**Kick-off: 5-inch FPV quadcopter for pilot courses**

The state's vocational colleges are tendering jointly for a camera quadcopter that students fly through video goggles. We will bid for 300 craft a year, ready to fly but without battery. Price counts with quality in the scoring, so this is a middle-priced product. Spares and repair count too.

**Performance**
- 15 N of thrust from each rotor at full throttle, on a 22.2 V supply.
- Carries 0.6 kg on top: the colleges' battery and an action camera.
- No more than 450 g without that load.
- Camera angle adjustable from level to 45° up.

**What it must fit**
- The colleges' cases: 350 x 350 x 100 mm inside, propellers and antenna fitted.
- Their stock of three-blade 5.1-inch propellers with a 5 mm bore.
- Their six-cell packs with XT60 plugs.
- Their 19 mm wide analogue cameras, with M2 threads in the sides.
- Their 5.8 GHz antennas with SMA connectors, and their 2.4 GHz ExpressLRS hand controllers.
- USB-C for setting up.

It must also report its satellite position and sound a buzzer when lost in grass.

**Use**
- Outdoors in dry weather, up to 40 °C.
- Students crash. Corners, nose and tail hit first, and landings are hard.
- A broken arm must be replaceable in class with hand tools, without soldering and with the electronics left in place.

**Our means**
We have milling, turning, press brakes, a laser, a router, welding and filament printers. Suppliers cover castings, forgings, extrusions, moulded plastics and rubber, plating, anodising and board assembly. Neither we nor they cut carbon fibre, because of the dust.

Please bring a layout, the main calculations and an honest list of what still needs testing.

# The design

## What full throttle asks

Four rotors give 60 N. With the 0.6 kg load the craft weighs about 1 kg, so full thrust is 6 times its weight. The load then presses on its seat with 0.6 x 6 x 9.81 = 35 N; I use 36 N. Each arm carries 15 N at its motor.

## How far apart the motors stand

The propellers sweep 129 mm. They turn at a height between the body's two main plates, so the body must pass between the discs.

| Choice | Options | Result |
|---|---|---|
| Motor diagonal | 220 mm | Discs come within 13 mm of the centre line; the tail posts reach out to 16 mm. Blades hit them |
| | **250 mm** | Discs stay 23.7 mm from the centre line |
| | 300 mm | 341 mm across the tips just fits the case, but the free arm grows from 79 to 104 mm and bends 2.3 times as far |
| Frame | One plate with four arms | A broken arm means stripping the craft |
| | **Four separate arms** | Two frame screws and four motor screws come out to change one |
| Arm, 4 mm thick | Phenolic laminate | Tip bends about 5 mm at 15 N |
| | **Aluminium 7075-T6** | About 0.7 mm |

## Arms that come out under the electronics

The arm roots lie between a bottom plate and a clamp plate, each 2 mm thick. One screw holds the arm 39 mm from the centre; another passes through its root into a standoff. The root is forked round the stack screw, so the arm slides out while the boards stay put.

A 4 mm slot under the phase wires lightens each arm. At its inner end the arm is 13.3 mm wide, which leaves 9.3 mm of metal. Stress there is 15 x 70 / (9.3 x 4² / 6) = 42 MPa, far below the alloy's yield of about 500 MPa. Tip deflection is 15 x 79³ / (3 x 71,000 x 47) = 0.7 mm.

The motor pad has a lopsided point that faces mostly fore or aft. One arm shape, turned over, serves both hands. The guards can't be turned over, so they need two moulds.

## A body 28 mm high

Eight standoffs carry the top plate: four of 28 mm at nose and tail, and four of 22 mm on the clamp plate. The worst span of the top plate is 60 mm, where its slots leave 20 mm of width. With all 36 N at mid-span, stress is 36 x 60 / 4 / (20 x 2² / 6) = 40 MPa, against roughly 100 MPa for phenolic. Half of the load goes down the tail posts and bends the bottom plate behind the arms: 18 x 46 / (19 x 2² / 6) = 65 MPa.

The plates are phenolic because it insulates and has half the density of aluminium. Transistors hang only 1.5 mm above the clamp plate. The price is a plate that breaks sooner in a crash than carbon would.

## Rotors

The motors are bought 2306.5 outrunners, 1950 rpm/V, driving the propellers directly. That constant gives 4.9 mN m per ampere.

- **Full thrust:** ideal power is 15^1.5 / √(2 x 1.2 x 0.0131) = 330 W. At about 65 % efficiency that is 500 W, or 0.16 N m at 30,000 rpm.
- **Motor:** 0.12 N m lasting and 0.2 N m peak. Full thrust is therefore a burst. Hovering with the load takes about 0.03 N m.
- **Bearings:** two 684ZZ. The lower one takes the 15 N axially, a small part of its static rating.
- **Mounting:** M3 x 7 screws go through the 4 mm arm and 3 mm into the motor's 3.5 mm foot, clear of the winding.

## Camera tilt

Two M2 screws clamp the camera between pads. At 6 g, a 7.5 g camera with its weight 5 mm off the pivot needs about 2 N mm. Only 50 N in each screw gives 2 x 50 x 0.2 x 4 = 80 N mm of friction. Loosened, the camera swings from 72° down to 61° up before it meets a plate.

The side plates plug into both main plates and stand 28.08 mm tall in the 28 mm room, so closing the body clamps them if routing, turning and the thickness of arms and clamp plate together keep within that 0.08 mm; the tolerances have yet to be set.

## Soft where it lands

Shoes under the motors, a nose bumper, the tail fork and the antenna holder are TPU. Screw heads pass through shoes and bumper and bear on arm or plate, because a joint clamped through TPU would creep loose. Keys trapped by the heads' rims hold shoes and bumper on; the two tail pieces grip the rear standoffs.

| Pieces | Material | Process | What it asks of the shape |
|---|---|---|---|
| Bottom, clamp, top and side plates | Phenolic laminate | Routed | Flat, rounded inside corners |
| Arms | Aluminium 7075-T6 | Laser-cut, anodised | Flat, no pockets |
| Standoffs | Aluminium 6061-T6 | Turned, anodised | Round, tapped at both ends |
| Guards, nose bumper, tail fork, antenna holder | TPU | Injection moulded | 1° draft; the holder's slanting holes are drilled |
| Camera cheeks and pads, satellite tray, receiver holder | PETG | Filament printed | A flat side for the bed |
| Heat spreader | Aluminium 5052-H32 | Laser-cut, anodised | Flat |
| Speed and flight controllers | FR4 | Etched, reflowed | 30.5 x 30.5 mm hole pattern |

The soft pieces wear and will sell as spares, which helps to pay for moulds. The rigid ones need no tool at this volume.

## Power and wiring

The speed controller has 24 transistors rated 40 V, against 25.2 V from a full pack. With every motor at its lasting torque, the battery gives 4 x 25 A x 0.63 duty = 63 A. An aluminium spreader covers the upper twelve transistors and leaves 2.7 mm to the flight controller above.

The plug carries 30 A continuously and 60 A only briefly, so 63 A may not last. The flight controller adds up I² - 30² over time. At 50,000 A²s, which is 2 s at 160 A or 18 s at 60 A, it holds the battery to 30 A until the sum has run down. That shortens full-throttle climbs. Hovering with the load, at 80 % motor efficiency, takes only 4 x 0.03 N m x 1,280 rad/s / 0.8 / 22.2 V = 9 A.

The throttle wires also carry the speed controller's temperature back. From 95 °C the flight controller throttles all four motors back together, down to 15 A from the battery at 110 °C but no lower, so that the craft can still land. It stops all four once the radio link has been lost for 1 s. None of these limits is in the model yet, which only cuts the throttle back above 160 A.

Phase wires run along the arms to pads beside the stack. An eight-way harness joins the boards, with slack to lift the upper one. The battery leads leave at the tail, tied to a keel on the receiver holder, which takes the pull on the plug. The USB data lines have a surge clamp, since that port is used by hand outdoors.

Camera, transmitter, receiver, satellite module, buzzer, antennas, plugs and fasteners are bought.

## Building and mending

1. Press the nuts into the clamp plate, then screw arms and plates together.
2. Add guards, motors, bumper and outer standoffs.
3. Fit transmitter and buzzer, then the speed controller; solder the phase wires; add the flight controller.
4. Drop in the camera cage. Slide tail fork and antenna holder over the rear standoffs.
5. Fit the receiver holder, tie the leads and close the top plate.
6. Fit antenna and propellers.

To change an arm, remove its two frame screws and four motor screws, lift the motor on its wires and slide the arm out. The stack screw in the fork also clamps the root, so ease it half a turn first. A front arm has to swing about 6° on its way out, to pass the corner of the side plate.

## Check against the brief

| Target | Verdict |
|---|---|
| 300 a year, middle price | Processes suit the volume; not costed. Parts, moulds and labour must be priced before we bid |
| 15 N a rotor at 22.2 V | To be tested; 0.16 N m is within the motor's peak, not its lasting rating |
| 0.6 kg on top | Not shown: 65 MPa in the bottom plate, against roughly 100, leaves out the notches at its holes and repeated climbs. Work these out, and thicken the plate if need be. A strap must still be added to the model and its grip tested |
| 450 g | Likely but unproven: I estimate about 402 g, with most small parts of the two controllers left out. Add these up, then weigh a craft. My own budget was 365 g, and aluminium arms cost some 30 g over carbon |
| Case 350 x 350 x 100 mm | Met: 306 x 306 x 71 mm with the battery plug standing up |
| Propeller, plug, camera, antenna, radio, USB-C | Met in fit: M5 shaft, XT60, 19 mm camera on M2 screws, SMA jack, 2.4 GHz ExpressLRS, USB-C. The plug's current stays open |
| Position report and buzzer | Both fitted; reporting and loudness in grass to be tested. Settle with the maker whether the buzzer still sounds once a crash has pulled the plug; if not, choose one with its own battery |
| Tilt 0 to 45° | Met, stops at 72° down and 61° up |
| Arm change | Met: six screws out and one eased, no soldering |
| Crashes | To be tested; phenolic plates are the weak point |
| 40 °C | To be tested. I estimate 83 °C on the speed controller in fast flight in 45 °C air, but about 171 °C at the same load in still air, so long full-power runs on the ground are out. From 95 °C the flight controller is to throttle all four motors back together, but leave 15 A to land with |

Two more weak spots remain. Bursts may reach 160 A, far above the plug's short-term 60 A, and whether it bears them for 2 s is still to be tested; average flight takes about 18 A. Full thrust alone needs over 4 x 500 W / 22.2 V = 90 A. Unless the plug's maker allows that, we must lower the limit and lose thrust, or ask the colleges about a larger plug. There is no fuse or switch: the pilot disarms by radio, then pulls the plug. Protection against a dead short is therefore missed. The plus lead needs a fuse close to the plug that survives 2 s at 160 A but blows on a dead short before the lead burns. Its rating has to be worked out from what the colleges' packs give when shorted, and so have its room and support in the short lead.

The model that follows doesn't have the fuse. It must be added and tested before release, and the limits on current, temperature and radio loss must be set and tested too.

design.py (build123d, millimetres) builds the pieces and their assembly, and ends with product, the parts list, where each made piece names the folder of its shop programs. Its other words: bodies: what moves as one, the first standing still; joins: how the copies of a body hold; joints: a tree, each at 0 in the pose drawn; holds_by: the pair that keeps a setting, or hand, or load; stops: copies that meet at the end of a range; cables: drawn only; order: each copy with the way it comes from, and how far; show: about six seconds of the product at work; in_place: wound, tied or threaded where it sits; carries: the load of its use; yearly: how many are made in a year; spec: the ratings, loads, sizes and flows of such a product; drives: what moves each axis; tools: tool points with their payload; balances: it walks, flies, swims or balances. Part 1 of 2:

FILE: design.py
"""5-inch true-X FPV quadcopter. Nose toward +y, origin on the floor under the middle of the four motors."""
import math

from build123d import *


# ---- Frame
REACH = 125  # centre to each motor axis
PLATE, ARM_T, ROOM = 2, 4, 28  # plates, arms, and the room between bottom and top plate
HALF_BODY, HALF_WAIST = 16.5, 14
M3, M3_HOLE, M2, M2_HOLE = 3, 3.2, 2, 2.2
BUTTON_D, BUTTON_H = 5.7, 1.65  # ISO 7380 M3 head
WAFER_D, WAFER_H, WAFER_L, KNURLS = 6, 1.2, 8, 20  # low heads with knurled rims
POST_X, NOSE_Y, TAIL_Y = 13.5, 71.2, -85.5  # front and rear standoffs
MID_X, MID_Y = 12.6, 25.6  # the four middle standoffs
EAR_R, CLAMP_EAR_R, ROOT_EAR_R = 3, 3.3, 4.5
LOBE_AT, LOBE_R = 39, 7  # outer arm screw, and the plates' lobes round it
WAIST_X, WAIST_R = 32.5, 16  # the hollow between two lobes
STACK = 30.5  # 30.5 x 30.5 M3 flight stack pattern
VTX_Y, VTX_POSTS, VTX_EARS = -54.7, 20, 25.5  # rear bay: 20 x 20 M3 and 25.5 x 25.5 M2 patterns
NECK, NECK_R, PAD_R = 5.6, 12, 13.9  # half width of the arm's neck, its blend, the motor pad
TIP = (19.5, 8.8, 2)  # the arm's point, from the motor axis: along, across, radius
ROOT_GAP, ROOT_SLOT = 0.15, 3.4  # each root stands off its neighbour's line, and is forked round the stack screw
MOTOR_PCD, SHAFT_RELIEF = 16, 7  # 16 x 16 M3 motor mount
ARM_SLOT = (53, 111, 4)  # lightening slot under the phase wires: from, to, width
CHEVRONS = ((52.5, 8), (42.5, 8), (32.5, 6.5))  # apex, half width
CHEVRON_W, CHEVRON_SLOPE = 5, 0.6
SLOT_X, SLOT_W, SLOT_SKEW, WINDOW_R = 2, 4, 2.5, 1.1
SLOTS = ((18, 7.5, 1, -1), (4.5, -11, 1, 1), (-14, -24.5, -1, 1), *((-36 - 13.3 * k, -47 - 13.3 * k, -1, 1) for k in range(3)))  # inner edge's ends, and how each end leans
SIDE_X, SIDE_FROM, SIDE_TO = 12.6, 32.5, 67.5  # side plates: inner face, rear and front edge
TABS, TAB_L, TAB_LEAD, TAB_SLOT = (41.5, 58), 7.9, 0.5, (2.1, 9, 0.8)  # each tab fills its slot up to the corner radii
NOTCH_R, PINCH = 0.8, 0.04  # relief beside each tab; the side plates stand proud of the standoffs at both edges, so that the plates clamp them
STANDOFF_D, STANDOFF_EDGE, WAIST_D = 5, 0.2, 3.6
SPIGOT_D = 4.5  # the middle standoffs reach through the receiver holder to the top plate
STANDOFF_TAP, NOSE_TAP, NOSE_DRILL, TAP_DRILL = 9, 7, 8, 2.5  # depths of thread and hole
NUT_D, NUT_H, NUT_HOLE, NUT_KNURL = 5.56, 1.5, 4.2, 4.68  # KF2-M3 broaching nut, whose knurl cuts into laminate

# ---- Guards and holders
SKID, GUARD_WALL, GUARD_PLAY, GUARD_BACK = 3, 1.6, 0.2, 20.5
HEAD_WELL, FOOT_D = 6.3, 8.6  # screw heads pass through the soft pieces and bear on arm or plate
KEY_H, KEY_PLAY, NOSE_KEY = 3, 0.1, (4.2, 2.4)  # keys stand in slots beside the screws, and the heads' rims trap them
BUMPER_HALF, BUMPER_FROM, BUMPER_TO = 18.5, 61, 76.3
CHEEK_T, CHEEK_BOSS, CHEEK_PLAY = 1, (8, 14), 0.2
PAD, PAD_SOCKET, CHEEK_WELL, WASHER = (12, 18), 1.6, 2.5, (2.2, 5, 0.5)  # camera pad, and the DIN 137 M2 wave washer in the cheek
EYE_R, EYE_H, EYE_BORE = 3.8, 4, STANDOFF_D - 0.05  # soft eyes, stretched over both ends of each rear standoff
FORK_H, FORK_HALF, FORK_FRONT, FORK_BACK, FORK_END = 10, 19, -6, -15.5, -33.5  # along y from the rear standoffs
TRAY_HALF, TRAY_END, TRAY_H, TRAY_FLOOR, TRAY_WINDOW = 16, -38.5, 9.5, 1.2, 16.4
TRAY_SCREWS, TRAY_SCREW_Z = (-19, -29), 5
DIPOLE_Y, DIPOLE_Z, DIPOLE_HALF, DIPOLE_D, DIPOLE_HUB = -9.3, 7, 31, 1.5, (8, 4, 3.6)
SHELF_T, HOLDER_NOTCH, RIB_T = 3.5, (14, 4.5), 2
RAKE, HOLDER_T, HOLDER_TOP_Y, SMA_DOWN, SMA_HOLE = 28, 2.5, -4.5, 8.7, 6.8  # video antenna: rise, wall, and its seat down the slope
SMA_D, SMA_AF, SMA_HEX_H, SMA_PITCH, SMA_OUT, SMA_IN = 6.35, 8, 2, 0.706, 8, 11  # SMA bulkhead, 1/4-36
RX_Y, RX_SIZE, CRADLE_WALL, PRINT_PLAY = -51, (11, 18, 3), 1.2, 0.3
HOLDER_EYE_R, TIE_WINDOW, KEEL_W = 3.5, (13, 9), 3  # the battery leads are lashed to a keel across this window
DRAFT = 1
LEAN = math.tan(math.radians(DRAFT))

# ---- Levels
Z_ARM = BUTTON_H + SKID
Z_BOTTOM, Z_PAD, Z_TOP = Z_ARM - PLATE, Z_ARM + ARM_T, Z_ARM + ROOM
Z_DECK = Z_PAD + PLATE
STANDOFF_L = ROOM - ARM_T - PLATE  # the middle four stand on the clamp plate

# ---- Motor 2306.5 and propeller; heights from the arm
BELL_D, BELL_FROM, BELL_TO, SEAT_Z, SEAT_D, STUD_TOP = 28.5, 4.6, 14.8, 17.5, 11, 31
STATOR_D, STATOR_H, STATOR_Z, TEETH, POLES, TOOTH_W = 23, 6.5, 9.2, 12, 14, 1.7
AIR_GAP, MAGNET_T, FOOT_H, TUBE_D = 0.2, 1.5, 3.5, 11
MOTOR_SCREW_L = 7  # as packed with such motors; its head bears on the arm, and its tip ends inside the motor's foot, 1.2 under the winding
BEARING, BEARINGS_AT = (4, 9, 4), (2.6, 10)  # two 684ZZ: bore, outside, width
HUB_D, HUB_H, PROP_BORE = 13.2, 6.5, 5.1  # the bore suits an M5 shaft
BLADE = (  # radius, leading edge, trailing edge, blade angle, thickness, droop; the outer half has 4.3 inches of pitch, and the root flares into the hub
    (4.4, 4.3, -4.3, 24, 4.2, 0), (7.5, 4.2, -4.1, 30, 2.8, -0.1), (12, 5.1, -4.9, 33.5, 2, -0.4), (20, 6.1, -5.9, 32, 1.6, -0.9), (30, 6.6, -6.6, 27.5, 1.35, -1.3), (40, 6.2, -6.7, 23.5, 1.15, -1.2),
    (49, 5, -6.3, 19.5, 0.95, -0.5), (56, 3.9, -5.4, 17, 0.8, 0.5), (61, 2.9, -4, 16, 0.7, 1.3), (63.8, 1.9, -2.3, 15.5, 0.55, 1.8), (64.7, 0.8, -0.8, 15, 0.4, 2))
AEROFOIL = ((0.03, 0.47), (0.12, 0.83), (0.3, 1), (0.55, 0.82), (0.8, 0.42), (1, 0))  # share of the chord from the nose, and fullness there
TRAILING_EDGE, CAMBER = 0.25, 0.04
HUB_CORES_R, HUB_CORES_H = 4.6, 5  # the hub is cored from below, between the roots
ROTORS = (("front right", 45, 1, -4.4), ("front left", 135, -1, 8.6), ("rear left", 225, 1, 37), ("rear right", 315, -1, 50))  # arm's bearing, 1 = anticlockwise, blade's bearing
PHASE_D, SLEEVE_AT, SLEEVE_L = 1.6, 104, 10

# ---- Stack
BOARD_T, BOARD_HOLE, CORNER_R, GROMMET_D = 1.6, 4, 4.5, 5.2
ESC_GROMMET, FC_GROMMET = (1, 2.5), (2.5, 2)  # flange below and above the board
Z_ESC = Z_DECK + NUT_H + ESC_GROMMET[0]
Z_FETS = Z_ESC + BOARD_T
Z_FC = Z_FETS + ESC_GROMMET[1] + FC_GROMMET[0]
ESC_HALF, PHASE_PITCH, PHASE_X = 22, 4.6, 19.8
ESC_NOSE, ESC_TAIL, ESC_TAB = 24.2, -30, 18  # the tab that carries the harness socket, the battery pads and the shunts
PHASE_YS = [PHASE_PITCH * (k - 2.5) for k in range(6)]
FET, FET_X, FET_PITCH, CORNER_FET_X = (6, 5, 1), 14.4, 5.8, 8.7  # 5 x 6 power package
BRIDGES = [(x, FET_PITCH * (k + 0.5)) for k, x in enumerate((FET_X, FET_X, CORNER_FET_X))]  # one motor's three half bridges; the third stands inside the grommet
SPREADER, SPREADER_EARS, SPREADER_WAIST, SPREADER_T, TAPE_T = (35.4, 23), (24, 34.4), (12, 21), 1, 0.3
LEAD_D, LEAD_X, LEAD_Y = 4.3, 4.6, -23.5  # 12 AWG battery leads and their pads
LEAD_RIVET = (7.5, -28.5)  # a plated hole holds each pad to the board
CAP_D, CAP_L, CAP_Y, CAP_UP, CAP_LEG = 10, 20, -31, 7.9, (1.5, -28.3)
LEG_D, LEG_SLEEVE, CAP_TIE_Y = 0.8, 6, -35
FC_FRONT, FC_TAIL, PAD_PITCH, ROW_PITCH, FRONT_PADS_Y, REAR_PADS_Y = 16.7, -22.3, 2.08, 3.2, 15.2, -20.7
PAD_XS = [PAD_PITCH * (4.5 - k) for k in range(10)]
USB_Y, USB_MOUTH, USB_SIZE = 2.2, 19.9, (7.3, 8.94, 3.2)  # USB-C receptacle
SOCKET, ESC_SOCKET_Y, FC_SOCKET_Y = (10, 4.25, 2.9), 23.6, 16.1  # JST SH, eight ways, under each board; the mouths
PLUG_IN, PLUG_OUT, PLUG_H = 3, 2, 2.8  # JST SHR-08V-S housing: inside and outside its socket, height
WIRE_D, GRIP = 0.8, 0.03  # GRIP: interference of plugs and contacts

# ---- Camera, transmitter, satellite module, buzzer, battery plug
CAM_Y, CAM_Z, CAM_W, CAM_BACK, CAM_FRONT, LENS_D, LENS_OUT = 59.3, 18, 19, -6.5, 4, 13, 13.5  # 19 mm micro camera, M2 side threads
CAM_TILT, CAM_SWING = 15, (-72, 61)  # flown between 0 and 45 degrees up, clamped by its two screws; loosened, it swings until the lens meets a plate
VTX_SPACER, VTX_T, VTX_HALF = 3, 1.2, 11.5
GPS, GPS_H, GPS_Y = 18, 6.2, -26.5
BUZZER, BUZZER_Y, TIE_W, TIE_T, CAM_LEAD_X = (16, 14, 8), 39.5, 2.5, 1, -4.5
XT60, XT60_AT, XT60_RISE, XT60_PINS = (16, 8, 13.5), (0, -116, 59.3), 41, 7.2
Z_CAP, Z_KEEL = Z_FETS + CAP_UP, Z_TOP - TIE_T - 0.4  # the tie passes between keel and top plate
PIN_D, CUP_L, SHEATH_L = 3.5, 4, 10  # XT60 contacts; their solder cups lie in the sheath

UP = (Align.CENTER, Align.CENTER, Align.MIN)
DOWN = (Align.CENTER, Align.CENTER, Align.MAX)
OVER = Rot(180, 0, 0)


def turned(x, y, angle):
    c, s = math.cos(math.radians(angle)), math.sin(math.radians(angle))
    return x * c - y * s, x * s + y * c


def both(points):
    return [(side * p[0], *p[1:]) for p in points for side in (1, -1)]


def square(pitch, y=0):
    return both([(pitch / 2, y + pitch / 2), (pitch / 2, y - pitch / 2)])


def mirrored(right):
    """A whole outline from its right half, which runs from tail to nose."""
    return [*right, *((-p[0], *p[1:]) for p in reversed(right) if p[0])]


def tangent_outline(circles, grow=0):
    """The face inside a line drawn anticlockwise round circles (x, y, r). A negative r is a hollow, 0 a sharp corner."""
    circles = [(Vector(x, y), r + grow if r else 0) for x, y, r in circles]
    ways = [math.atan2((b - a).Y, (b - a).X) + math.asin((r - s) / (b - a).length) for (a, r), (b, s) in zip(circles, circles[1:] + circles[:1])]
    on = lambda centre, r, way: centre + Vector(math.sin(way), -math.cos(way)) * r
    edges = []
    for k, (centre, r) in enumerate(circles):
        come, go, sign = ways[k - 1], ways[k], math.copysign(1, r)
        if r:
            sweep_angle = sign * (sign * (go - come) % math.tau)
            edges.append(Edge.make_three_point_arc(on(centre, r, come), on(centre, r, come + sweep_angle / 2), on(centre, r, go)))
        edges.append(Edge.make_line(on(centre, r, go), on(*circles[(k + 1) % len(circles)], go)))
    return Face(Wire(edges))


def rounded(corners, radius):
    """A polygon with its corners rounded."""
    area = sum(a[0] * b[1] - a[1] * b[0] for a, b in zip(corners, [*corners[1:], corners[0]]))
    face = Face(Wire.make_polygon(corners if area > 0 else corners[::-1]))
    return face.fillet_2d(radius, face.vertices())


LOBE_XY = turned(LOBE_AT, 0, 45)[0]
LOBES, STACK_POSTS, MID_POSTS = square(2 * LOBE_XY), square(STACK), both([(MID_X, MID_Y), (MID_X, -MID_Y)])
NOSE_POSTS, TAIL_POSTS = both([(POST_X, NOSE_Y)]), both([(POST_X, TAIL_Y)])
MOTOR_HOLES = [turned(MOTOR_PCD / 2, 0, 45 + 90 * k) for k in range(4)]
TAB_PLACES = both([(SIDE_X + PLATE / 2, y) for y in TABS])
NECK_BLEND = (19.3, NECK + NECK_R)
PAD_OUTLINE = [(-NECK_BLEND[0], -NECK_BLEND[1], -NECK_R), (0, 0, PAD_R), (22.3, -2.4, -8.2), TIP, (0, 0, PAD_R), (-NECK_BLEND[0], NECK_BLEND[1], -NECK_R)]
EAR_BLEND, ROOT_HOLLOW = (17.4, 30.2, -2), (3, 22.5, -5)  # the hollow makes room for the speed controller's socket
NOSE_OUTLINE = [(POST_X, NOSE_Y, EAR_R), (8.3, 72.3, -2), (0, 72.5, 2)]


def nose_keyways(play=0):
    """A slot aft of each nose screw, for the bumper's key."""
    return [Pos(x, y - NOSE_KEY[0] / 2) * SlotCenterToCenter(NOSE_KEY[0], NOSE_KEY[1] - 2 * play, 90, mode=Mode.PRIVATE) for x, y in NOSE_POSTS]


def motor_window(play=0):
    """The shaft's relief, with a slot out to each motor screw."""
    with BuildSketch(mode=Mode.PRIVATE) as window:
        Circle(SHAFT_RELIEF / 2 - play)
        for angle in (45, -45):
            SlotCenterToCenter(MOTOR_PCD, M3_HOLE - 2 * play, angle)
    return window.sketch


def make_bottom_plate():
    fore, aft = VTX_Y + STACK / 2, VTX_Y - STACK / 2
    with BuildPart() as plate:
        with BuildSketch():
            add(tangent_outline(mirrored([
                (7, TAIL_Y - 5, -4), (POST_X, TAIL_Y, EAR_R), (17.3, aft - 4.7, -1.5), (STACK / 2, aft, EAR_R), (16.7, aft + 4.6, -1.5),
                (16.7, fore - 4.6, -1.5), (STACK / 2, fore, EAR_R), (17.7, fore + 4.2, -1.5), (18.2, -30.9, -2), (LOBE_XY, -LOBE_XY, LOBE_R),
                (WAIST_X, 0, -WAIST_R), (LOBE_XY, LOBE_XY, LOBE_R), (HALF_BODY + 2, 31.2, -2), *NOSE_OUTLINE])))
            add(rounded(mirrored([(0, 55), (8.5, 59.5), (8.5, 64.5), (0, 69.3)]), 1.5), mode=Mode.SUBTRACT)  # window under the lens
            for y, width, length in ((48.7, 16, 4.4), (29.3, 11, 6.4), (-36.5, 11, 9), (VTX_Y, 11, 12), (-80.5, 15, 7)):  # lightening windows
                with Locations((0, y)):
                    RectangleRounded(width, length, 2, mode=Mode.SUBTRACT)
            with Locations(*both([(9.5, -74)])):
                SlotOverall(6, 2.4, mode=Mode.SUBTRACT)  # spare slots for cable ties
            with Locations(*both([(BUZZER[0] / 2 + 1.15, BUZZER_Y)])):
                SlotOverall(5, 2.3, rotation=90, mode=Mode.SUBTRACT)  # for the buzzer's tie
            with Locations(*TAB_PLACES):
                RectangleRounded(*TAB_SLOT, mode=Mode.SUBTRACT)
            add(nose_keyways(), mode=Mode.SUBTRACT)
            Circle(5, mode=Mode.SUBTRACT)
        extrude(amount=PLATE)
        with Locations(*LOBES, *STACK_POSTS, *MID_POSTS, *NOSE_POSTS, *TAIL_POSTS, *square(VTX_POSTS, VTX_Y), *square(STACK, VTX_Y)):
            Hole(M3_HOLE / 2)
        with Locations(*square(VTX_EARS, VTX_Y)):
            Hole(M2 / 2)
    return plate.part


def make_clamp_plate():
    quarter = [(LOBE_XY, LOBE_XY, LOBE_R), EAR_BLEND, (MID_X, MID_Y, CLAMP_EAR_R), ROOT_HOLLOW]
    with BuildPart() as plate:
        with BuildSketch():
            add(tangent_outline(mirrored([*((x, -y, r) for x, y, r in reversed(quarter)), (WAIST_X, 0, -WAIST_R), *quarter])))
        extrude(amount=PLATE)
        with Locations(*MID_POSTS):
            Hole(M3_HOLE / 2)
        with Locations(*LOBES, *STACK_POSTS):
            Hole(NUT_HOLE / 2)
    return plate.part


def make_arm():
    """Along +x from the craft's centre. Turned over, it is the arm of the other hand. With two screws out it slides off, and the stack stays."""
    along = lambda x, y, r=0: (*turned(x, y, -45), r)
    butt = 1 + ROOT_GAP
    with BuildPart() as arm:
        with BuildSketch():
            add(tangent_outline([
                along(6, butt, 1), along(12.5, butt, 1), along(15.2, 4.2, 1.5), along(WAIST_X, 0, -WAIST_R), (LOBE_AT, 0, LOBE_R),  # the root
                *((REACH + x, y, r) for x, y, r in PAD_OUTLINE), (LOBE_AT, 0, LOBE_R), along(*EAR_BLEND), along(MID_X, MID_Y, ROOT_EAR_R),
                along(*ROOT_HOLLOW), along(butt, 12.5, 1), along(butt, 6, 1)]))
            with Locations((REACH, 0)):
                add(motor_window(), mode=Mode.SUBTRACT)
            with Locations(((ARM_SLOT[0] + ARM_SLOT[1]) / 2, 0)):
                SlotOverall(ARM_SLOT[1] - ARM_SLOT[0], ARM_SLOT[2], mode=Mode.SUBTRACT)
            SlotCenterToCenter(2 * math.hypot(STACK / 2, STACK / 2), ROOT_SLOT, mode=Mode.SUBTRACT)
        extrude(amount=ARM_T)
        with Locations((LOBE_AT, 0), along(MID_X, MID_Y)):
            Hole(M3_HOLE / 2)
    return arm.part


def make_top_plate():
    with BuildPart() as plate:
        with BuildSketch():
            add(tangent_outline(mirrored([
                (4.5, TAIL_Y + 5, -3), (POST_X - 3, TAIL_Y, EAR_R), (POST_X, TAIL_Y, EAR_R), (HALF_WAIST + 6, TAIL_Y + 8.5, -6),
                (HALF_WAIST + 3, -MID_Y - 5, -3), (MID_X, -MID_Y, EAR_R), (HALF_WAIST + 3, -MID_Y + 5, -3), (HALF_WAIST + 8, 18, -8),
                (HALF_BODY - 6, 27.5, 6), (POST_X, NOSE_Y, EAR_R), (POST_X - EAR_R - 2, 61, -2)])))
            for apex, half in CHEVRONS:
                end = apex - half * CHEVRON_SLOPE
                add(rounded(mirrored([(0, apex - CHEVRON_W), (half, end - CHEVRON_W), (half, end), (0, apex)]), WINDOW_R), mode=Mode.SUBTRACT)
            for fore, aft, lean_fore, lean_aft in SLOTS:
                outer = SLOT_X + SLOT_W
                for side in (1, -1):
                    add(rounded([(side * SLOT_X, fore), (side * SLOT_X, aft), (side * outer, aft + lean_aft * SLOT_SKEW), (side * outer, fore - lean_fore * SLOT_SKEW)], WINDOW_R), mode=Mode.SUBTRACT)
            with Locations(*TAB_PLACES):
                RectangleRounded(*TAB_SLOT, mode=Mode.SUBTRACT)
        extrude(amount=PLATE)
        with Locations(*MID_POSTS, *NOSE_POSTS, *TAIL_POSTS):
            Hole(M3_HOLE / 2)
    return plate.part


def make_side_plate():
    """Drawn flat: x runs toward the nose, y up from the bottom plate."""
    with BuildPart() as plate:
        with BuildSketch() as outline:
            with Locations(((SIDE_FROM + SIDE_TO) / 2, ROOM / 2)):
                Rectangle(SIDE_TO - SIDE_FROM, ROOM + 2 * PINCH)
            with Locations(*((y, ROOM / 2) for y in TABS)):
                Rectangle(TAB_L, ROOM + 2 * PLATE)
            ends = outline.vertices().group_by(Axis.Y)
            chamfer(ends[0] + ends[-1], TAB_LEAD)  # lead-in
            with Locations(*((y + side * (TAB_L / 2 + NOTCH_R), z) for y in TABS for side in (1, -1) for z in (-PINCH, ROOM + PINCH))):
                Circle(NOTCH_R, mode=Mode.SUBTRACT)
            add(rounded([(35, 23.5), (35, 9.5), (54.5, 23.5)], 1.2), mode=Mode.SUBTRACT)
            add(rounded([(31.5, 4.5), (54, 4.5), (50.3, 18)], 1.2), mode=Mode.SUBTRACT)
            with Locations((CAM_Y, CAM_Z - Z_ARM)):
                RectangleRounded(*CHEEK_BOSS, 3, rotation=CAM_TILT, mode=Mode.SUBTRACT)  # takes the cheek's boss
        extrude(amount=PLATE)
    return plate.part


# ---- Standoffs
STANDOFF_END = [(STANDOFF_D / 2 - STANDOFF_EDGE, 0), (STANDOFF_D / 2, STANDOFF_EDGE)]  # radius, length from the end
SPIGOT_END = [(SPIGOT_D / 2, 0), (SPIGOT_D / 2, PLATE - (STANDOFF_D - SPIGOT_D) / 2), (STANDOFF_D / 2, PLATE)]  # the holder rests on the cone


def make_standoff(length, top_end):
    with BuildPart() as post:
        with BuildSketch(Plane.XZ):
            Polygon((0, 0), *STANDOFF_END, *((r, length - z) for r, z in reversed(top_end)), (0, length), align=None)
        revolve(axis=Axis.Z)
        Hole(TAP_DRILL / 2)
        with Locations((0, 0, 0), (0, 0, length - STANDOFF_TAP)):
            Cylinder(M3 / 2, STANDOFF_TAP, align=UP, mode=Mode.SUBTRACT)
    return post.part


NOSE_PROFILE = [*STANDOFF_END, (STANDOFF_D / 2, 6.2), (2.25, 7.2), (2.25, 8.5), (WAIST_D / 2, 10)]  # radius, length from either end


def make_nose_standoff():
    hole = [(0, NOSE_DRILL + TAP_DRILL / 2 / math.tan(math.radians(59))), (TAP_DRILL / 2, NOSE_DRILL), (TAP_DRILL / 2, NOSE_TAP), (M3 / 2, NOSE_TAP), (M3 / 2, 0)]
    with BuildPart() as post:
        with BuildSketch(Plane.XZ):
            Polygon(*hole, *NOSE_PROFILE, *((r, ROOM - z) for r, z in reversed(hole + NOSE_PROFILE)), align=None)
        revolve(axis=Axis.Z)
    return post.part


def drafted(outline, low, high, grow, way=1):
    """A prism on outline(grow) at its top; way 1 narrows it downward."""
    lean = (high - low) * LEAN
    return Solid.make_loft([Pos(0, 0, low) * outline(grow - way * lean).outer_wire(), Pos(0, 0, high) * outline(grow).outer_wire()], ruled=True)


def pad_outline(grow):
    return tangent_outline([(-2 * GUARD_BACK, -NECK - grow, 0), *PAD_OUTLINE, (-2 * GUARD_BACK, NECK + grow, 0)], grow)


def guard_envelope():
    with BuildPart() as envelope:
        add(drafted(pad_outline, 0, SKID + ARM_T, GUARD_PLAY + GUARD_WALL))
        split(bisect_by=Plane.YZ.rotated((0, -DRAFT, 0)).offset(-GUARD_BACK))
        with Locations(*MOTOR_HOLES):
            Cone(FOOT_D / 2 - 0.1, FOOT_D / 2, Z_ARM - SKID, align=DOWN)  # feet
    return envelope.part


def head_well(depth):
    """For an M3 head, from the floor up to the face that it bears on."""
    return Solid.make_cone(HEAD_WELL / 2 + 0.1, HEAD_WELL / 2, depth)


def make_right_guard():
    """A shoe round the motor pad, for the front right and rear left arms; z = 0 is its sole."""
    with BuildPart() as guard:
        add(guard_envelope())
        add(drafted(pad_outline, SKID, SKID + ARM_T, GUARD_PLAY), mode=Mode.SUBTRACT)
        with Locations(*((x, y, SKID - Z_ARM) for x, y in MOTOR_HOLES)):
            add(head_well(Z_ARM), mode=Mode.SUBTRACT)
        with BuildSketch(Plane.XY.offset(SKID)):  # a cross of four keys, which stop short of the screws
            add(motor_window(KEY_PLAY))
            Circle((MOTOR_PCD - M3_HOLE) / 2 - KEY_PLAY, mode=Mode.INTERSECT)
        extrude(amount=KEY_H)
        Hole(2)  # drain
    return guard.part


def make_left_guard():
    return mirror(make_right_guard(), Plane.XZ)


def bumper_envelope():
    plan = lambda grow: tangent_outline(mirrored([(BUMPER_HALF - 1, BUMPER_FROM + 1, 1), (BUMPER_HALF - 5, BUMPER_TO - 5, 5)]), grow)
    return drafted(plan, 0, Z_ARM, 0)


def make_nose_bumper():
    seat = lambda grow: tangent_outline(mirrored([(HALF_BODY + grow, BUMPER_FROM - 5, 0), *NOSE_OUTLINE]), grow)
    with BuildPart() as bumper:
        add(bumper_envelope())
        add(drafted(seat, Z_BOTTOM, Z_ARM, GUARD_PLAY), mode=Mode.SUBTRACT)
        extrude(rounded(mirrored([(9, BUMPER_FROM - 5), (9, 65), (0, 70)]), 1.5), Z_BOTTOM, mode=Mode.SUBTRACT)  # clears the plate's window
        with Locations(*NOSE_POSTS):
            add(head_well(Z_BOTTOM), mode=Mode.SUBTRACT)
        with BuildSketch(Plane.XY.offset(Z_BOTTOM)):  # two keys, which stop short of the screws
            add(nose_keyways(KEY_PLAY))
            split(bisect_by=Plane.XZ.offset(M3_HOLE / 2 + KEY_PLAY - NOSE_Y))
        extrude(amount=PLATE - 2 * KEY_PLAY)
    return bumper.part


def make_camera_cheek():
    """Plugs through a side plate into the camera pad, and stops short in it, so that the screw clamps the plate; z = 0 is its outer face."""
    with BuildPart() as cheek:
        extrude(rounded(mirrored([(4.8, -12), (8.2, -4), (8.2, 4), (4.8, 12)]), 4), CHEEK_T)
        chamfer(cheek.edges().group_by(Axis.Z)[0], 0.4)
        with BuildSketch():
            RectangleRounded(*(size - 2 * CHEEK_PLAY for size in CHEEK_BOSS), 3 - CHEEK_PLAY)
        extrude(amount=CHEEK_T + PLATE + PAD_SOCKET - PRINT_PLAY)
        with Locations(Rot(180, 0, 0)):
            CounterBoreHole(M2_HOLE / 2 + 0.1, WASHER[1] / 2 + 0.2, CHEEK_WELL)
    return cheek.part


def make_camera_pad():
    """Between side plate and camera, which it holds by friction; z = 0 lies on the plate."""
    with BuildPart() as pad:
        with BuildSketch():
            RectangleRounded(*PAD, 5)
        extrude(amount=SIDE_X - CAM_W / 2)
        with BuildSketch():
            RectangleRounded(*CHEEK_BOSS, 3)
        extrude(amount=PAD_SOCKET, mode=Mode.SUBTRACT)
        Hole(M2_HOLE / 2 + 0.1)
    return pad.part


def make_satellite_tray():
    """The module slides in from the front and looks up through the window."""
    with BuildPart() as tray:
        with BuildSketch():
            Polygon(*mirrored([(TRAY_HALF - 4.5, TRAY_END), (TRAY_HALF, TRAY_END + 4.5), (TRAY_HALF, FORK_BACK)]), align=None)
        extrude(amount=TRAY_H)
        with Locations((0, GPS_Y - GPS / 2 - PRINT_PLAY, TRAY_FLOOR)):
            Box(GPS + 2 * PRINT_PLAY, 25, GPS_H + PRINT_PLAY, align=(Align.CENTER, Align.MIN, Align.MIN), mode=Mode.SUBTRACT)
        with BuildSketch(Plane.XY.offset(TRAY_H)):
            with Locations((0, GPS_Y)):
                Rectangle(TRAY_WINDOW, TRAY_WINDOW)
                with PolarLocations(TRAY_WINDOW * 0.7, 4, 45):
                    SlotOverall(3.6, 1.2)  # corner reliefs
        extrude(amount=TRAY_FLOOR + GPS_H - TRAY_H, mode=Mode.SUBTRACT)
        with Locations(*(Location((side * TRAY_HALF, y, TRAY_SCREW_Z), (0, side * 90, 0)) for y in TRAY_SCREWS for side in (1, -1))):
            Hole(1.5, 5)  # M2 heat-set inserts
    return tray.part


def make_receiver_holder():
    """A frame under the top plate, on the spigots of the four middle standoffs; z = 0 is its top."""
    half, reach = RX_SIZE[0] / 2 + PRINT_PLAY, RX_SIZE[1] / 2 + PRINT_PLAY
    with BuildPart() as holder:
        with BuildSketch():
            add(tangent_outline(mirrored([
                (7, RX_Y - reach - 0.5, 2), (13, -33.5, -4), (MID_X, -MID_Y, HOLDER_EYE_R), (HALF_WAIST + 3, -MID_Y + 5, -3),
                (HALF_WAIST + 3, MID_Y - 5, -3), (MID_X, MID_Y, HOLDER_EYE_R), (7, MID_Y - 1, -2)])))
            with Locations((0, -3)):
                RectangleRounded(20, 44, 8, mode=Mode.SUBTRACT)
            with Locations((0, CAP_TIE_Y)):
                RectangleRounded(*TIE_WINDOW, 2, mode=Mode.SUBTRACT)
        extrude(amount=-PLATE)
        with Locations((0, CAP_TIE_Y, Z_KEEL - Z_TOP)):
            Box(KEEL_W, TIE_WINDOW[1] + 2 * PLATE, Z_KEEL - Z_CAP - CAP_D / 2, align=DOWN)  # the keel, which lies on the capacitor
        with Locations((0, RX_Y)):
            Box(2 * (half + CRADLE_WALL), RX_SIZE[1] - 4, RX_SIZE[2] + PRINT_PLAY + CRADLE_WALL, align=DOWN)  # cradle
            Box(2 * half, 2 * reach, RX_SIZE[2] + PRINT_PLAY, align=DOWN, mode=Mode.SUBTRACT)
        with Locations(*(Pos(x, y, -PLATE) * OVER for x, y in MID_POSTS)):
            CounterSinkHole(SPIGOT_D / 2 + 0.05, STANDOFF_D / 2, counter_sink_angle=90)
    return holder.part


def dipole_slot(play=0):
    """The flared slot for the receiver antenna, seen from the side; with play, the tongue that shuts it."""
    r = DIPOLE_D / 2 + 0.1
    floor = DIPOLE_Z + DIPOLE_D / 2 if play else DIPOLE_Z - DIPOLE_D / 2
    flare = DIPOLE_Z + DIPOLE_D / 2
    corners = [(DIPOLE_Y + r - play, floor), (DIPOLE_Y + r + 0.1 - play, FORK_H), (DIPOLE_Y - r - 1.4 + play, FORK_H), (DIPOLE_Y - r + play, flare)]
    return Face(Wire.make_polygon(corners if play else [*corners, (DIPOLE_Y - r, floor)]))


def tail_plan(gap=True):
    """The tail seen from above: round the two rear standoffs, widening aft. The gap between the eyes leaves them wide necks."""
    return tangent_outline(mirrored([(FORK_HALF, FORK_END, 0), (FORK_HALF, FORK_BACK, 0), (POST_X, 0, EYE_R), *([(5, FORK_FRONT, 0)] if gap else [])]))


def fork_hollows():
    """What opens downward: a groove for the satellite module's wires, and two pockets that keep the walls even"""
    with BuildPart(mode=Mode.PRIVATE) as hollows:
        with BuildSketch():
            with Locations((0, FORK_BACK / 2)):
                Rectangle(7, 20)
            with Locations(*both([(10.5, (FORK_FRONT + FORK_BACK) / 2)])):
                RectangleRounded(10, 5, 1.5)
        extrude(amount=3.5, taper=DRAFT)
    return hollows.part


def make_tail_fork():
    """Origin between the rear standoffs, on the bottom plate."""
    seat = DIPOLE_Z - DIPOLE_HUB[2] / 2
    with BuildPart() as fork:
        with BuildSketch():
            add(tail_plan())
            with Locations((0, FORK_BACK)):
                Rectangle(2 * TRAY_HALF, 25, align=(Align.CENTER, Align.MAX), mode=Mode.SUBTRACT)  # leaves the two prongs
        extrude(amount=FORK_H, taper=DRAFT)
        with BuildSketch(Plane.YZ):
            Polygon((FORK_FRONT - EYE_H * LEAN, EYE_H), (2 * EYE_R, EYE_H), (2 * EYE_R, FORK_H), (FORK_FRONT - FORK_H * LEAN, FORK_H), align=None)  # leaves the two eyes
            add(dipole_slot())
        extrude(amount=FORK_HALF, both=True, mode=Mode.SUBTRACT)
        with BuildSketch(Plane.XY.offset(seat)):
            with Locations((0, DIPOLE_Y)):
                Rectangle(DIPOLE_HUB[0] + 2 * KEY_PLAY, DIPOLE_HUB[1] + 2 * KEY_PLAY)  # seat of the antenna's hub
                Rectangle(3, -DIPOLE_Y, align=(Align.CENTER, Align.MIN))  # its cable
        extrude(amount=FORK_H, taper=-DRAFT, mode=Mode.SUBTRACT)
        add(fork_hollows(), mode=Mode.SUBTRACT)
        with Locations(*both([(POST_X, 0)])):
            Hole(EYE_BORE / 2)
        with Locations(*(Location((0, y, TRAY_SCREW_Z), (0, 90, 0)) for y in TRAY_SCREWS)):
            Hole(M2_HOLE / 2)
    return fork.part


HOLDER_FACE = Plane((0, HOLDER_TOP_Y, ROOM + PLATE), (1, 0, 0), (0, *turned(-1, 0, -RAKE)))  # the slope: z outward, y up it
HOLDER_HOLES = ((0, SMA_HOLE), (7.5, 2))  # place across, diameter: the SMA bulkhead, and a second, bare antenna lead


def slope(z, inward=0):
    """A point (y, z) of the antenna holder's sloping wall."""
    return HOLDER_TOP_Y - (ROOM + PLATE - z) * math.tan(math.radians(RAKE)) + inward / math.cos(math.radians(RAKE)), z


def holder_notch():
    """Over the receiver antenna's hub; seen from behind."""
    half, height = HOLDER_NOTCH[0] / 2, HOLDER_NOTCH[1]
    return Plane.XZ * Face(Wire.make_polygon(mirrored([(half, FORK_H), (half - height * 3 * LEAN, FORK_H + height)])))


def holder_eyes():
    """Seen from the side."""
    return Plane.YZ * Face(Wire.make_polygon([slope(ROOM - EYE_H, HOLDER_T / 2), (EYE_R, ROOM - EYE_H + 10 * LEAN), (EYE_R, ROOM), slope(ROOM, HOLDER_T / 2)]))


def make_antenna_holder():
    """A sloping wall between two eyes above and a shelf below; it has the tail fork's origin."""
    rim, shelf, under, notch = -EAR_R - PRINT_PLAY, FORK_H + SHELF_T, ROOM - EYE_H, FORK_H + HOLDER_NOTCH[1]
    with BuildPart() as holder:
        extrude(holder_eyes(), FORK_HALF, both=True)
        extrude(tail_plan(), ROOM, mode=Mode.INTERSECT)
        with BuildSketch(Plane.YZ):
            Polygon(slope(FORK_H), (rim, FORK_H), (rim, shelf - 10 * LEAN), slope(shelf, HOLDER_T), slope(ROOM + PLATE, HOLDER_T), slope(ROOM + PLATE), align=None)
            split(bisect_by=Plane.YZ.offset(rim), keep=Keep.BOTTOM)  # clears the top plate
        extrude(amount=FORK_HALF, both=True)
        extrude(tail_plan(gap=False), ROOM + PLATE, mode=Mode.INTERSECT)
        for side in (1, -1):
            with BuildSketch(Plane.YZ.offset(side * (SMA_AF / 2 + KEY_PLAY + RIB_T / 2))):  # two ribs keep the bulkhead from turning with the antenna
                Polygon(slope(notch, HOLDER_T), slope(notch, HOLDER_T + SMA_HEX_H), slope(under - 3, HOLDER_T + SMA_HEX_H), slope(under - 1, HOLDER_T), align=None)
            extrude(amount=RIB_T / 2, both=True)
            with BuildSketch(Plane.YZ.offset(side * POST_X)):
                add(dipole_slot(0.15))  # tongues that hold the receiver antenna down
            extrude(amount=3, both=True)
        extrude(holder_notch(), -FORK_BACK, mode=Mode.SUBTRACT)
        with Locations(*both([(POST_X, 0, ROOM)])):
            Hole(EYE_BORE / 2, EYE_H)
        with BuildSketch(HOLDER_FACE):
            for x, d in HOLDER_HOLES:
                with Locations((x, -SMA_DOWN)):
                    Circle(d / 2)
        extrude(amount=-HOLDER_T, mode=Mode.SUBTRACT)
    return holder.part


# ---- Bought: propellers
def blade_section(row):
    """A cambered aerofoil with a round nose."""
    radius, lead, trail, angle, thickness, droop = row
    chord = (lead - trail) / math.cos(math.radians(angle))

    def point(share, half):
        y, z = turned((0.5 - share) * chord, CAMBER * chord * (4 * share * (1 - share) - 0.6) + half, angle)
        return Vector(radius, (lead + trail) / 2 + y, HUB_H / 2 - droop + z)

    upper, lower = ([point(share, side * (fullness * (thickness - TRAILING_EDGE * share) + TRAILING_EDGE * share) / 2) for share, fullness in AEROFOIL] for side in (1, -1))
    steps = [math.sqrt(share) for share, _ in AEROFOIL]
    skin = Edge.make_spline([*reversed(upper), point(0, 0), *lower], parameters=[*(-step for step in reversed(steps)), 0, *steps])
    return Wire([skin, Edge.make_line(lower[-1], upper[-1])])


def faired(rows):
    """Two sections between each pair of rows, so that the blade runs smoothly past them."""
    return [rows[0], *([p + (q - p) * share for p, q in zip(a, b)] for a, b in zip(rows, rows[1:]) for share in (0.25, 0.75)), rows[-1]]


def make_anticlockwise_propeller():
    with BuildPart() as propeller:
        Cylinder(HUB_D / 2, HUB_H, align=UP)
        with PolarLocations(0, 3):
            add(Solid.make_loft([blade_section(row) for row in faired(BLADE)]))
        with PolarLocations(HUB_CORES_R, 3, 60):
            Cone(1.1, 1, HUB_CORES_H, align=UP, mode=Mode.SUBTRACT)
        Hole(PROP_BORE / 2)
    return propeller.part


def make_clockwise_propeller():
    return mirror(make_anticlockwise_propeller(), Plane.XZ)


# ---- Bought: the motor, part by part; z = 0 is its foot, and its leads leave toward -x
def make_motor_base():
    with BuildPart() as base:
        with BuildSketch():
            Circle(6.2)
            with Locations(*MOTOR_HOLES):
                Circle(3)
        extrude(amount=FOOT_H)
        Cylinder(6.2, STATOR_Z - STATOR_H / 2, align=UP)
        Cylinder(TUBE_D / 2, BEARINGS_AT[1] + BEARING[2], align=UP)
        Hole(3.9)  # the step between the bearings
        Cylinder(BEARING[1] / 2, BEARINGS_AT[0] + BEARING[2], align=UP, mode=Mode.SUBTRACT)
        with Locations((0, 0, BEARINGS_AT[1])):
            Cylinder(BEARING[1] / 2, BEARING[2], align=UP, mode=Mode.SUBTRACT)
        with Locations(*MOTOR_HOLES):
            Hole(M3 / 2)
    return base.part


def make_motor_stator():
    with BuildPart() as stator:
        with BuildSketch(Plane.XY.offset(STATOR_Z)):
            Circle(STATOR_D / 2)
            Circle(STATOR_D / 2 - 0.9, mode=Mode.SUBTRACT)
            with PolarLocations(STATOR_D / 2, TEETH, 180 / TEETH):
                Rectangle(3, 1.2, mode=Mode.SUBTRACT)
            with PolarLocations(8.6, TEETH):
                Rectangle(4.8, TOOTH_W)
            Circle(6.7)
            Circle(TUBE_D / 2, mode=Mode.SUBTRACT)
        extrude(amount=STATOR_H / 2, both=True)
    return stator.part


def make_motor_winding():
    with BuildPart() as coil:
        for radius, width, height, corner in ((6.8, 3.3, 8.8, 1.2), (10.2, 4.8, 9.4, 1.8)):
            with BuildSketch(Plane.YZ.offset(radius)):
                RectangleRounded(width, height, corner)
        loft()
        Box(STATOR_D, TOOTH_W, STATOR_H, mode=Mode.SUBTRACT)
    with BuildPart() as winding:
        with Locations((0, 0, STATOR_Z)):
            with PolarLocations(0, TEETH):
                add(coil.part)
        with BuildSketch(Plane.XY.offset(4.2)):  # the turns that link the coils
            Circle(7.6)
            Circle(6.5, mode=Mode.SUBTRACT)
        extrude(amount=1)
    return winding.part


MAGNET_R = STATOR_D / 2 + AIR_GAP + MAGNET_T


def make_motor_magnets():
    with BuildPart() as magnets:
        with BuildSketch(Plane.XY.offset(STATOR_Z)):
            Circle(MAGNET_R)
            Circle(MAGNET_R - MAGNET_T, mode=Mode.SUBTRACT)
            with PolarLocations(MAGNET_R - MAGNET_T, POLES):
                Rectangle(2.2, 0.9, mode=Mode.SUBTRACT)
        extrude(amount=STATOR_H / 2 + 0.25, both=True)
    return magnets.part


def make_motor_bell():
    with BuildPart() as cap:
        with BuildSketch(Plane.XZ):
            Polygon((4, 15), (MAGNET_R + 0.2, BELL_TO - 1), (MAGNET_R + 0.2, BELL_TO), (SEAT_D / 2, SEAT_Z - 0.3), (4, SEAT_Z - 0.3), align=None)
        revolve(axis=Axis.Z)
        with BuildSketch():
            with PolarLocations(0, 6):
                Polygon((3, -3.2), (14, -0.1), (14, 0.7), (3, -0.3), align=None)  # six tapered spokes
        extrude(amount=SEAT_Z, mode=Mode.INTERSECT)
    with BuildPart() as bell:
        add(cap.part)
        with BuildSketch(Plane.XY.offset(BELL_TO - 0.6)):
            with PolarLocations(0, 6, 30):
                Polygon((4, 1.4), (13.6, -0.5), (13.6, 0.5), (4, 2.4), align=None)  # six thin ones between them
        extrude(amount=0.55)
        with BuildSketch(Plane.XY.offset(BELL_FROM)):
            Circle(BELL_D / 2)
            Circle(MAGNET_R, mode=Mode.SUBTRACT)
        extrude(amount=BELL_TO - BELL_FROM)
        with Locations((0, 0, SEAT_Z)):
            Cylinder(SEAT_D / 2, SEAT_Z - BELL_TO + 0.6, align=DOWN)
            Cylinder(2.7, SEAT_Z - BEARINGS_AT[1] - BEARING[2], align=DOWN)
        Hole(BEARING[0] / 2)
    return bell.part


def make_motor_shaft():
    with BuildPart() as shaft:
        with BuildSketch(Plane.XZ):
            Polygon((0, 8), (1.25, 8), (1.25, BEARINGS_AT[0]), (BEARING[0] / 2, BEARINGS_AT[0]), (BEARING[0] / 2, SEAT_Z), (2.5, SEAT_Z), (2.5, STUD_TOP - 0.4), (2.1, STUD_TOP), (0, STUD_TOP), align=None)
        revolve(axis=Axis.Z)
    return shaft.part


def make_motor_shaft_screw():
    with BuildPart() as screw:
        Cylinder(2.7, 1.6, align=DOWN)
        Cylinder(1.25, 4, align=UP)
        with BuildSketch(Plane.XY.offset(-1.6)):
            RegularPolygon(0.75, 6, major_radius=False)
        extrude(amount=1, mode=Mode.SUBTRACT)
    return screw.part


def make_ring(bore, outside, width):
    with BuildPart() as ring:
        Cylinder(outside / 2, width, align=UP)
        Hole(bore / 2)
    return ring.part


def make_lead_sleeve():
    with BuildPart() as sleeve:
        with BuildSketch(Plane.YZ):
            SlotCenterToCenter(2 * PHASE_D, PHASE_D + 0.8)
            SlotCenterToCenter(2 * PHASE_D, PHASE_D + 0.1, mode=Mode.SUBTRACT)
        extrude(amount=SLEEVE_L / 2, both=True)
    return sleeve.part


# ---- The two boards, bare, and what stands on them as pieces
def make_speed_controller():
    edge, wing = STACK / 2 + CORNER_R, PHASE_YS[-1] + PHASE_PITCH / 2
    with BuildPart() as board:
        with BuildSketch() as outline:
            RectangleRounded(2 * edge, 2 * edge, CORNER_R)
            RectangleRounded(2 * ESC_HALF, 2 * wing, 0.8)
            with Locations((0, (ESC_NOSE + ESC_TAIL) / 2)):
                RectangleRounded(ESC_TAB, ESC_NOSE - ESC_TAIL, 1.5)
            fillet([v for v in outline.vertices() if abs(abs(v.X) - edge) + abs(abs(v.Y) - wing) < 0.01 or abs(abs(v.X) - ESC_TAB / 2) + abs(abs(v.Y) - edge) < 0.01], 1)
            with Locations(*both([(ESC_HALF, y + PHASE_PITCH / 2) for y in PHASE_YS[:-1]]), *both([(ESC_HALF, y) for y in PHASE_YS])):
                Circle(0.6, mode=Mode.SUBTRACT)  # scalloped motor pads
        extrude(amount=BOARD_T)
        with Locations(*STACK_POSTS):
            Hole(BOARD_HOLE / 2)
        with Locations(*both([CAP_LEG, LEAD_RIVET])):
            Hole(0.45)
    return board.part


def make_flight_controller():
    corner = STACK / 2
    with BuildPart() as board:
        with BuildSketch():
            add(tangent_outline(mirrored([(9.6, FC_TAIL + 1.5, 1.5), (13.2, -21.8, -2), (corner, -corner, CORNER_R), (corner, corner, CORNER_R), (8.8, FC_FRONT + 2, -2)])))
        extrude(amount=BOARD_T)
        with Locations(*STACK_POSTS):
            Hole(BOARD_HOLE / 2)
    return board.part


def spreader_outline():
    """Over all twelve upper transistors; the waist clears the ceramic capacitors and the flight controller's socket."""
    with BuildSketch(mode=Mode.PRIVATE) as outline:
        Rectangle(*SPREADER)
        Rectangle(*SPREADER_EARS)
        with Locations(*((0, end * (SPREADER_WAIST[1] + SPREADER[1]) / 2) for end in (1, -1))):
            Rectangle(SPREADER_WAIST[0], SPREADER[1], mode=Mode.SUBTRACT)
        fillet(outline.vertices(), 1)
    return outline.sketch


def make_heat_spreader():
    with BuildPart() as plate:
        extrude(spreader_outline(), SPREADER_T)
    return plate.part


def make_thermal_tape():
    """Under one side of the spreader."""
    with BuildPart() as tape:
        extrude(spreader_outline(), TAPE_T)
        split(bisect_by=Plane.YZ.offset(SPREADER_WAIST[0] / 2 + 1))
    return tape.part


def make_transistor():
    with BuildPart() as package:
        Box(*FET, align=UP)
    return package.part


def make_grommet(below, above):
    """z = 0 is the board's underside."""
    with BuildPart() as grommet:
        with Locations((0, 0, -below)):
            Cylinder(GROMMET_D / 2, below + BOARD_T + above, align=UP)
        chamfer(grommet.edges().filter_by(GeomType.CIRCLE), 0.3)
        Cylinder(GROMMET_D, BOARD_T, align=UP, mode=Mode.SUBTRACT)
        Cylinder(BOARD_HOLE / 2, BOARD_T, align=UP)
        Hole(M3 / 2 + 0.02)
    return grommet.part


def make_harness_socket():
    """The mouth is at y = 0 and looks toward +y."""
    with BuildPart() as socket:
        Box(*SOCKET, align=(Align.CENTER, Align.MAX, Align.MIN))
        with Locations((0, 0, SOCKET[2] / 2)):
            Box(SOCKET[0] - 1, PLUG_IN, 1.9, align=(Align.CENTER, Align.MAX, Align.CENTER), mode=Mode.SUBTRACT)
    return socket.part


def make_harness_plug():
    with BuildPart() as plug:
        with Locations((0, 0, SOCKET[2] / 2)):
            Box(SOCKET[0] - 1 + GRIP, PLUG_IN, 1.9, align=(Align.CENTER, Align.MAX, Align.CENTER))
            Box(SOCKET[0] - 1, PLUG_OUT, PLUG_H, align=(Align.CENTER, Align.MIN, Align.CENTER))
    return plug.part


def make_usb_socket():
    """The mouth is at x = 0 and looks toward +x."""
    length, width, height = USB_SIZE
    with BuildPart() as socket:
        with BuildSketch(Plane.YZ):
            with Locations((0, height / 2)):
                RectangleRounded(width, height, 1.3)
        extrude(amount=-length)
        with BuildSketch(Plane.YZ):
            with Locations((0, height / 2)):
                RectangleRounded(8.34, 2.56, 1)
                Rectangle(6.7, 0.7, mode=Mode.SUBTRACT)
        extrude(amount=-6.2, mode=Mode.SUBTRACT)
    return socket.part

def make_capacitor():
    """In the speed controller's coordinates, with z = 0 on its top face."""
    with BuildPart() as capacitor:
        with BuildSketch():
            Polygon((0, 0), (CAP_D / 2 - 0.5, 0), (CAP_D / 2, -0.5), (CAP_D / 2, -1.5), (CAP_D / 2 - 0.5, -2.2), (CAP_D / 2, -2.9), (CAP_D / 2, 0.5 - CAP_L), (CAP_D / 2 - 0.5, -CAP_L), (0, -CAP_L), align=None)
        can = revolve(axis=Axis.Y, mode=Mode.PRIVATE)
        with Locations((0, CAP_Y, CAP_UP)):
            add(can)
        for x, y in both([CAP_LEG]):
            with BuildLine():
                FilletPolyline((x, CAP_Y - 0.5, CAP_UP), (x, y, CAP_UP), (x, y, -BOARD_T - 0.6), radius=1.5)
            with BuildSketch(Plane.XZ.offset(0.5 - CAP_Y)):
                with Locations((x, CAP_UP)):
                    Circle(LEG_D / 2)
            sweep()
    return capacitor.part


# ---- Bought: camera, radios and plugs
def make_camera():
    """Origin on its pivot; it looks along +y."""
    with BuildPart() as camera:
        with BuildSketch(Plane.XZ.offset(-CAM_BACK)):
            RectangleRounded(CAM_W, CAM_W, 2)
        extrude(amount=CAM_BACK - CAM_FRONT)
        chamfer(camera.faces().sort_by(Axis.Y)[-1].edges(), 1.5)
        with Locations(Rot(-90, 0, 0)):
            Cylinder(LENS_D / 2 - 0.5, 8, align=UP)
            with Locations((0, 0, LENS_OUT)):
                Cylinder(LENS_D / 2 + 0.5, LENS_OUT - 8, align=DOWN)
        chamfer(camera.faces().sort_by(Axis.Y)[-1].edges(), 0.6)
        with Locations(Location((0, LENS_OUT, 0), (-90, 0, 0))):
            Hole(5, 1.2)
        with Locations(Location((0, LENS_OUT - 3.5, 0), (-90, 0, 0))):
            Torus(LENS_D / 2 + 0.5, 0.2, mode=Mode.SUBTRACT)  # the seam of the lens ring
        with Locations((0, CAM_BACK, 6)):
            Box(6, 4, 3)  # its plug
        with Locations(*(Location((side * CAM_W / 2, 0, 0), (0, side * 90, 0)) for side in (1, -1))):
            Hole(M2 / 2, 4.5)
    return camera.part


def make_camera_lens():
    with BuildPart() as lens:
        with BuildSketch():
            with BuildLine():
                Polyline((0, LENS_OUT), (0, LENS_OUT - 1.2), (5, LENS_OUT - 1.2), (5, LENS_OUT - 0.8))
                TangentArc((0, LENS_OUT), (5, LENS_OUT - 0.8), tangent=(1, 0))
            make_face()
            with Locations((0, LENS_OUT)):
                Rectangle(3.4, 0.8, mode=Mode.SUBTRACT)  # the pupil
        revolve(axis=Axis.Y)
    return lens.part


def make_transmitter():
    with BuildPart() as board:
        with BuildSketch():
            Rectangle(2 * VTX_HALF, 2 * VTX_HALF)
            with PolarLocations((VTX_POSTS + VTX_EARS) / 4 * math.sqrt(2), 4, 45):
                SlotCenterToCenter((VTX_EARS - VTX_POSTS) / math.sqrt(2), 4.6)
        extrude(amount=VTX_T)
        with Locations(*square(VTX_POSTS)):
            Hole(M3_HOLE / 2)
        with Locations(*square(VTX_EARS)):
            Hole(M2 / 2)
        for x, y, *size in ((-3.5, 9.4, 3, 3, 1.5), (-1, -9.5, 3, 3, 0.9), (-4, -9.5, 2, 2.6, 1.2), (-9, 0, 2.4, 3, 1)):  # coil, chip, button, regulator
            with Locations((x, y, VTX_T)):
                Box(*size, align=UP)
    return board.part


def make_transmitter_shield():
    """The screening can, with the plug for the lead in front and the antenna socket behind."""
    with BuildPart() as shield:
        Box(13, 15, 2.4, align=UP)
        with Locations((2, 7.5)):
            Box(7, 4.5, 2.9, align=(Align.CENTER, Align.MIN, Align.MIN))
        with Locations((3, -7.5)):
            Box(3.5, 4.5, 3.5, align=(Align.CENTER, Align.MAX, Align.MIN))
    return shield.part


def make_receiver():
    with BuildPart() as receiver:
        Box(*RX_SIZE, align=DOWN)
        fillet(receiver.edges().filter_by(Axis.Y), 0.6)  # in its shrink sleeve
    return receiver.part


def make_receiver_antenna():
    with BuildPart() as antenna:
        with BuildSketch() as half:
            Polygon((0, 0), (DIPOLE_HALF, 0), (DIPOLE_HALF, 1.4), (DIPOLE_HALF - 6.5, 1.4), (DIPOLE_HALF - 6.5, DIPOLE_D / 2), (0, DIPOLE_D / 2), align=None)
            fillet(half.vertices().group_by(Axis.X)[-1].sort_by(Axis.Y)[-1], 1)
            mirror(about=Plane.YZ)
        revolve(axis=Axis.X)
        Box(*DIPOLE_HUB)
    return antenna.part


def make_satellite_module():
    with BuildPart() as module:
        Box(GPS, GPS, GPS_H, align=UP)
        fillet(module.edges().filter_by(Axis.Z), 1)
        with Locations((0, GPS / 2)):
            Box(9, 2 * (FORK_BACK - GPS_Y - GPS / 2 - 0.1), 3, align=UP)  # its plug
    return module.part


def make_buzzer():
    with BuildPart() as buzzer:
        Box(*BUZZER, align=UP)
        fillet(buzzer.edges().filter_by(Axis.Z), 2)
        with Locations((5, 4, BUZZER[2])):
            Hole(1, 2)  # sound hole
        with Locations((0.5, 4, BUZZER[2])):
            Box(3, 3, 1.2)  # lamp
    return buzzer.part


def make_cable_tie():
    """Drawn shut round the buzzer, the plate under it and the camera's lead on top; z = 0 is the buzzer's foot."""
    half, top = BUZZER[0] / 2, BUZZER[2]
    held = Face(Wire.make_polygon([(-half, -PLATE), (half, -PLATE), (half, top), (CAM_LEAD_X + 1.3, top + WIRE_D), (CAM_LEAD_X - 1.3, top + WIRE_D), (-half, top)]))
    with BuildPart() as tie:
        with BuildSketch(Plane.XZ):
            offset(held, TIE_T)
            add(held, mode=Mode.SUBTRACT)
        extrude(amount=TIE_W / 2, both=True)
        with Locations((half, 0, top - 3)):
            Box(3.5, 4.5, 4, align=(Align.MIN, Align.CENTER, Align.CENTER))
    return tie.part


def make_capacitor_tie():
    """Drawn shut round the two battery leads, the capacitor and the receiver holder's keel, which takes the pull on the plug; z = 0 is the speed controller's top face."""
    bundle = tangent_outline(mirrored([(LEAD_X, LEAD_D / 2, LEAD_D / 2), (0, CAP_UP, CAP_D / 2), (KEEL_W / 2, Z_KEEL - Z_FETS, 0)]))
    with BuildPart() as tie:
        with BuildSketch(Plane.XZ):
            offset(bundle, TIE_T)
            add(bundle, mode=Mode.SUBTRACT)
        extrude(amount=TIE_W / 2, both=True)
        with Locations((-2, 0, 0)):
            Box(4, 4.5, 3.5, align=DOWN)
    return tie.part


def make_sma_bulkhead():
    """z = 0 on the holder's face."""
    with BuildPart() as jack:
        with BuildSketch(Plane.XY.offset(-HOLDER_T)):
            RegularPolygon(SMA_AF / 2, 6, major_radius=False, rotation=30)
        extrude(amount=-SMA_HEX_H)
        with Locations((0, 0, -HOLDER_T)):
            Cylinder(SMA_D / 2, HOLDER_T + SMA_OUT, align=UP)
            Cylinder(1.7, SMA_IN - HOLDER_T, align=DOWN)
    return jack.part


def make_antenna_plug():
    with BuildPart() as plug:
        with BuildSketch(Plane.XY.offset(3)):
            RegularPolygon(SMA_AF / 2, 6, major_radius=False)
        extrude(amount=6)
        with Locations((0, 0, 9)):
            Cylinder(3.75, 6, align=UP)
            Cylinder(3.15, 9, align=UP)
        chamfer(plug.edges().filter_by(GeomType.CIRCLE).group_by(Axis.Z)[-2].sort_by(SortBy.RADIUS)[-1], 0.5)
        with Locations((0, 0, 10), (0, 0, 12.3)):
            Torus(3.75, 0.25, mode=Mode.SUBTRACT)  # grooves of the crimp sleeve
        Cylinder(SMA_D / 2, SMA_OUT, align=UP, mode=Mode.SUBTRACT)
    return plug.part


def make_antenna_stem():
    with BuildPart() as stem:
        with Locations((0, 0, 18)):
            Cylinder(2.75, 5, align=UP)
            Cylinder(2, 26.5, align=UP)
    return stem.part


def make_antenna_cap():
    with BuildPart() as cap:
        with Locations((0, 0, 47.5)):
            Cylinder(8.6, 15, align=UP)
        fillet(cap.edges().group_by(Axis.Z)[0], 2.5)
        fillet(cap.edges().group_by(Axis.Z)[-1], 0.7)
        with BuildSketch(Plane.YZ):  # the seam between its two shells
            with Locations((0, 62.5)):
                RectangleRounded(12, 23.5, 3)
                RectangleRounded(11.4, 22.9, 2.7, mode=Mode.SUBTRACT)
        extrude(amount=9, both=True, mode=Mode.SUBTRACT)
        with Locations((0, 0, 50)):
            Cylinder(8.3, 12, align=UP)
        with Locations((0, 0, 44.5)):
            Cylinder(3.2, 3, align=UP)
        with Locations((0, 0, 47.5)):
            Cylinder(4.4, 0.8, align=DOWN)  # collar
    return cap.part


def xt60_outline(grow=0):
    """XT60 section; the minus side is chamfered."""
    x, y = XT60[0] / 2 + grow, XT60[1] / 2 + grow
    return Face(Wire.make_polygon([(x, -y), (x, y), (2.6 - x, y), (-x, y - 2.6), (-x, 2.6 - y), (2.6 - x, -y)]))


def make_battery_plug():
    """Along +z from the sheath's flange."""
    with BuildPart() as plug:
        extrude(xt60_outline(), XT60[2])
        with BuildSketch(Plane.XY.offset(XT60[2])):
            add(xt60_outline(-0.8))
        extrude(amount=-8, mode=Mode.SUBTRACT)
        extrude(xt60_outline(GRIP / 2 - 1), CUP_L / 2, (0, 0, -1))  # takes the sheath
        with Locations(*both([(XT60_PINS / 2, 0)])):
            Hole((PIN_D - GRIP) / 2)
    return plug.part


def make_plug_sheath():
    with BuildPart() as sheath:
        for z, width, height, corner in ((-SHEATH_L, 14.5, 7.5, 3.2), (-1, 16.6, 8.8, 2.4)):
            with BuildSketch(Plane.XY.offset(z)):
                RectangleRounded(width, height, corner)
        loft()
        with BuildSketch():
            RectangleRounded(19.6, 11, 1.5)
        extrude(amount=-1)
        extrude(xt60_outline(-1), CUP_L / 2, (0, 0, -1), mode=Mode.SUBTRACT)
        with Locations(*both([(XT60_PINS / 2, 0)])):
            Hole(LEAD_D / 2 + 0.2)
    return sheath.part


def make_plug_pin():
    with BuildPart() as pin:
        Cylinder(PIN_D / 2, CUP_L + XT60[2] - 1, align=UP)
        fillet(pin.edges().group_by(Axis.Z)[-1], 1)
    return pin.part


# ---- Bought: fasteners
def make_button_screw(length):
    with BuildPart() as screw:
        with BuildSketch(Plane.XZ):
            with BuildLine():
                Polyline((1.3, BUTTON_H), (0, BUTTON_H), (0, -length), (1.15, -length), (M3 / 2, 0.35 - length), (M3 / 2, 0), (BUTTON_D / 2, 0), (BUTTON_D / 2, 0.25))
                RadiusArc((BUTTON_D / 2, 0.25), (1.3, BUTTON_H), -3)
            make_face()
        revolve(axis=Axis.Z)
        with BuildSketch(Plane.XY.offset(BUTTON_H)):
            RegularPolygon(1, 6, major_radius=False)
        extrude(amount=-1.1, mode=Mode.SUBTRACT)
    return screw.part
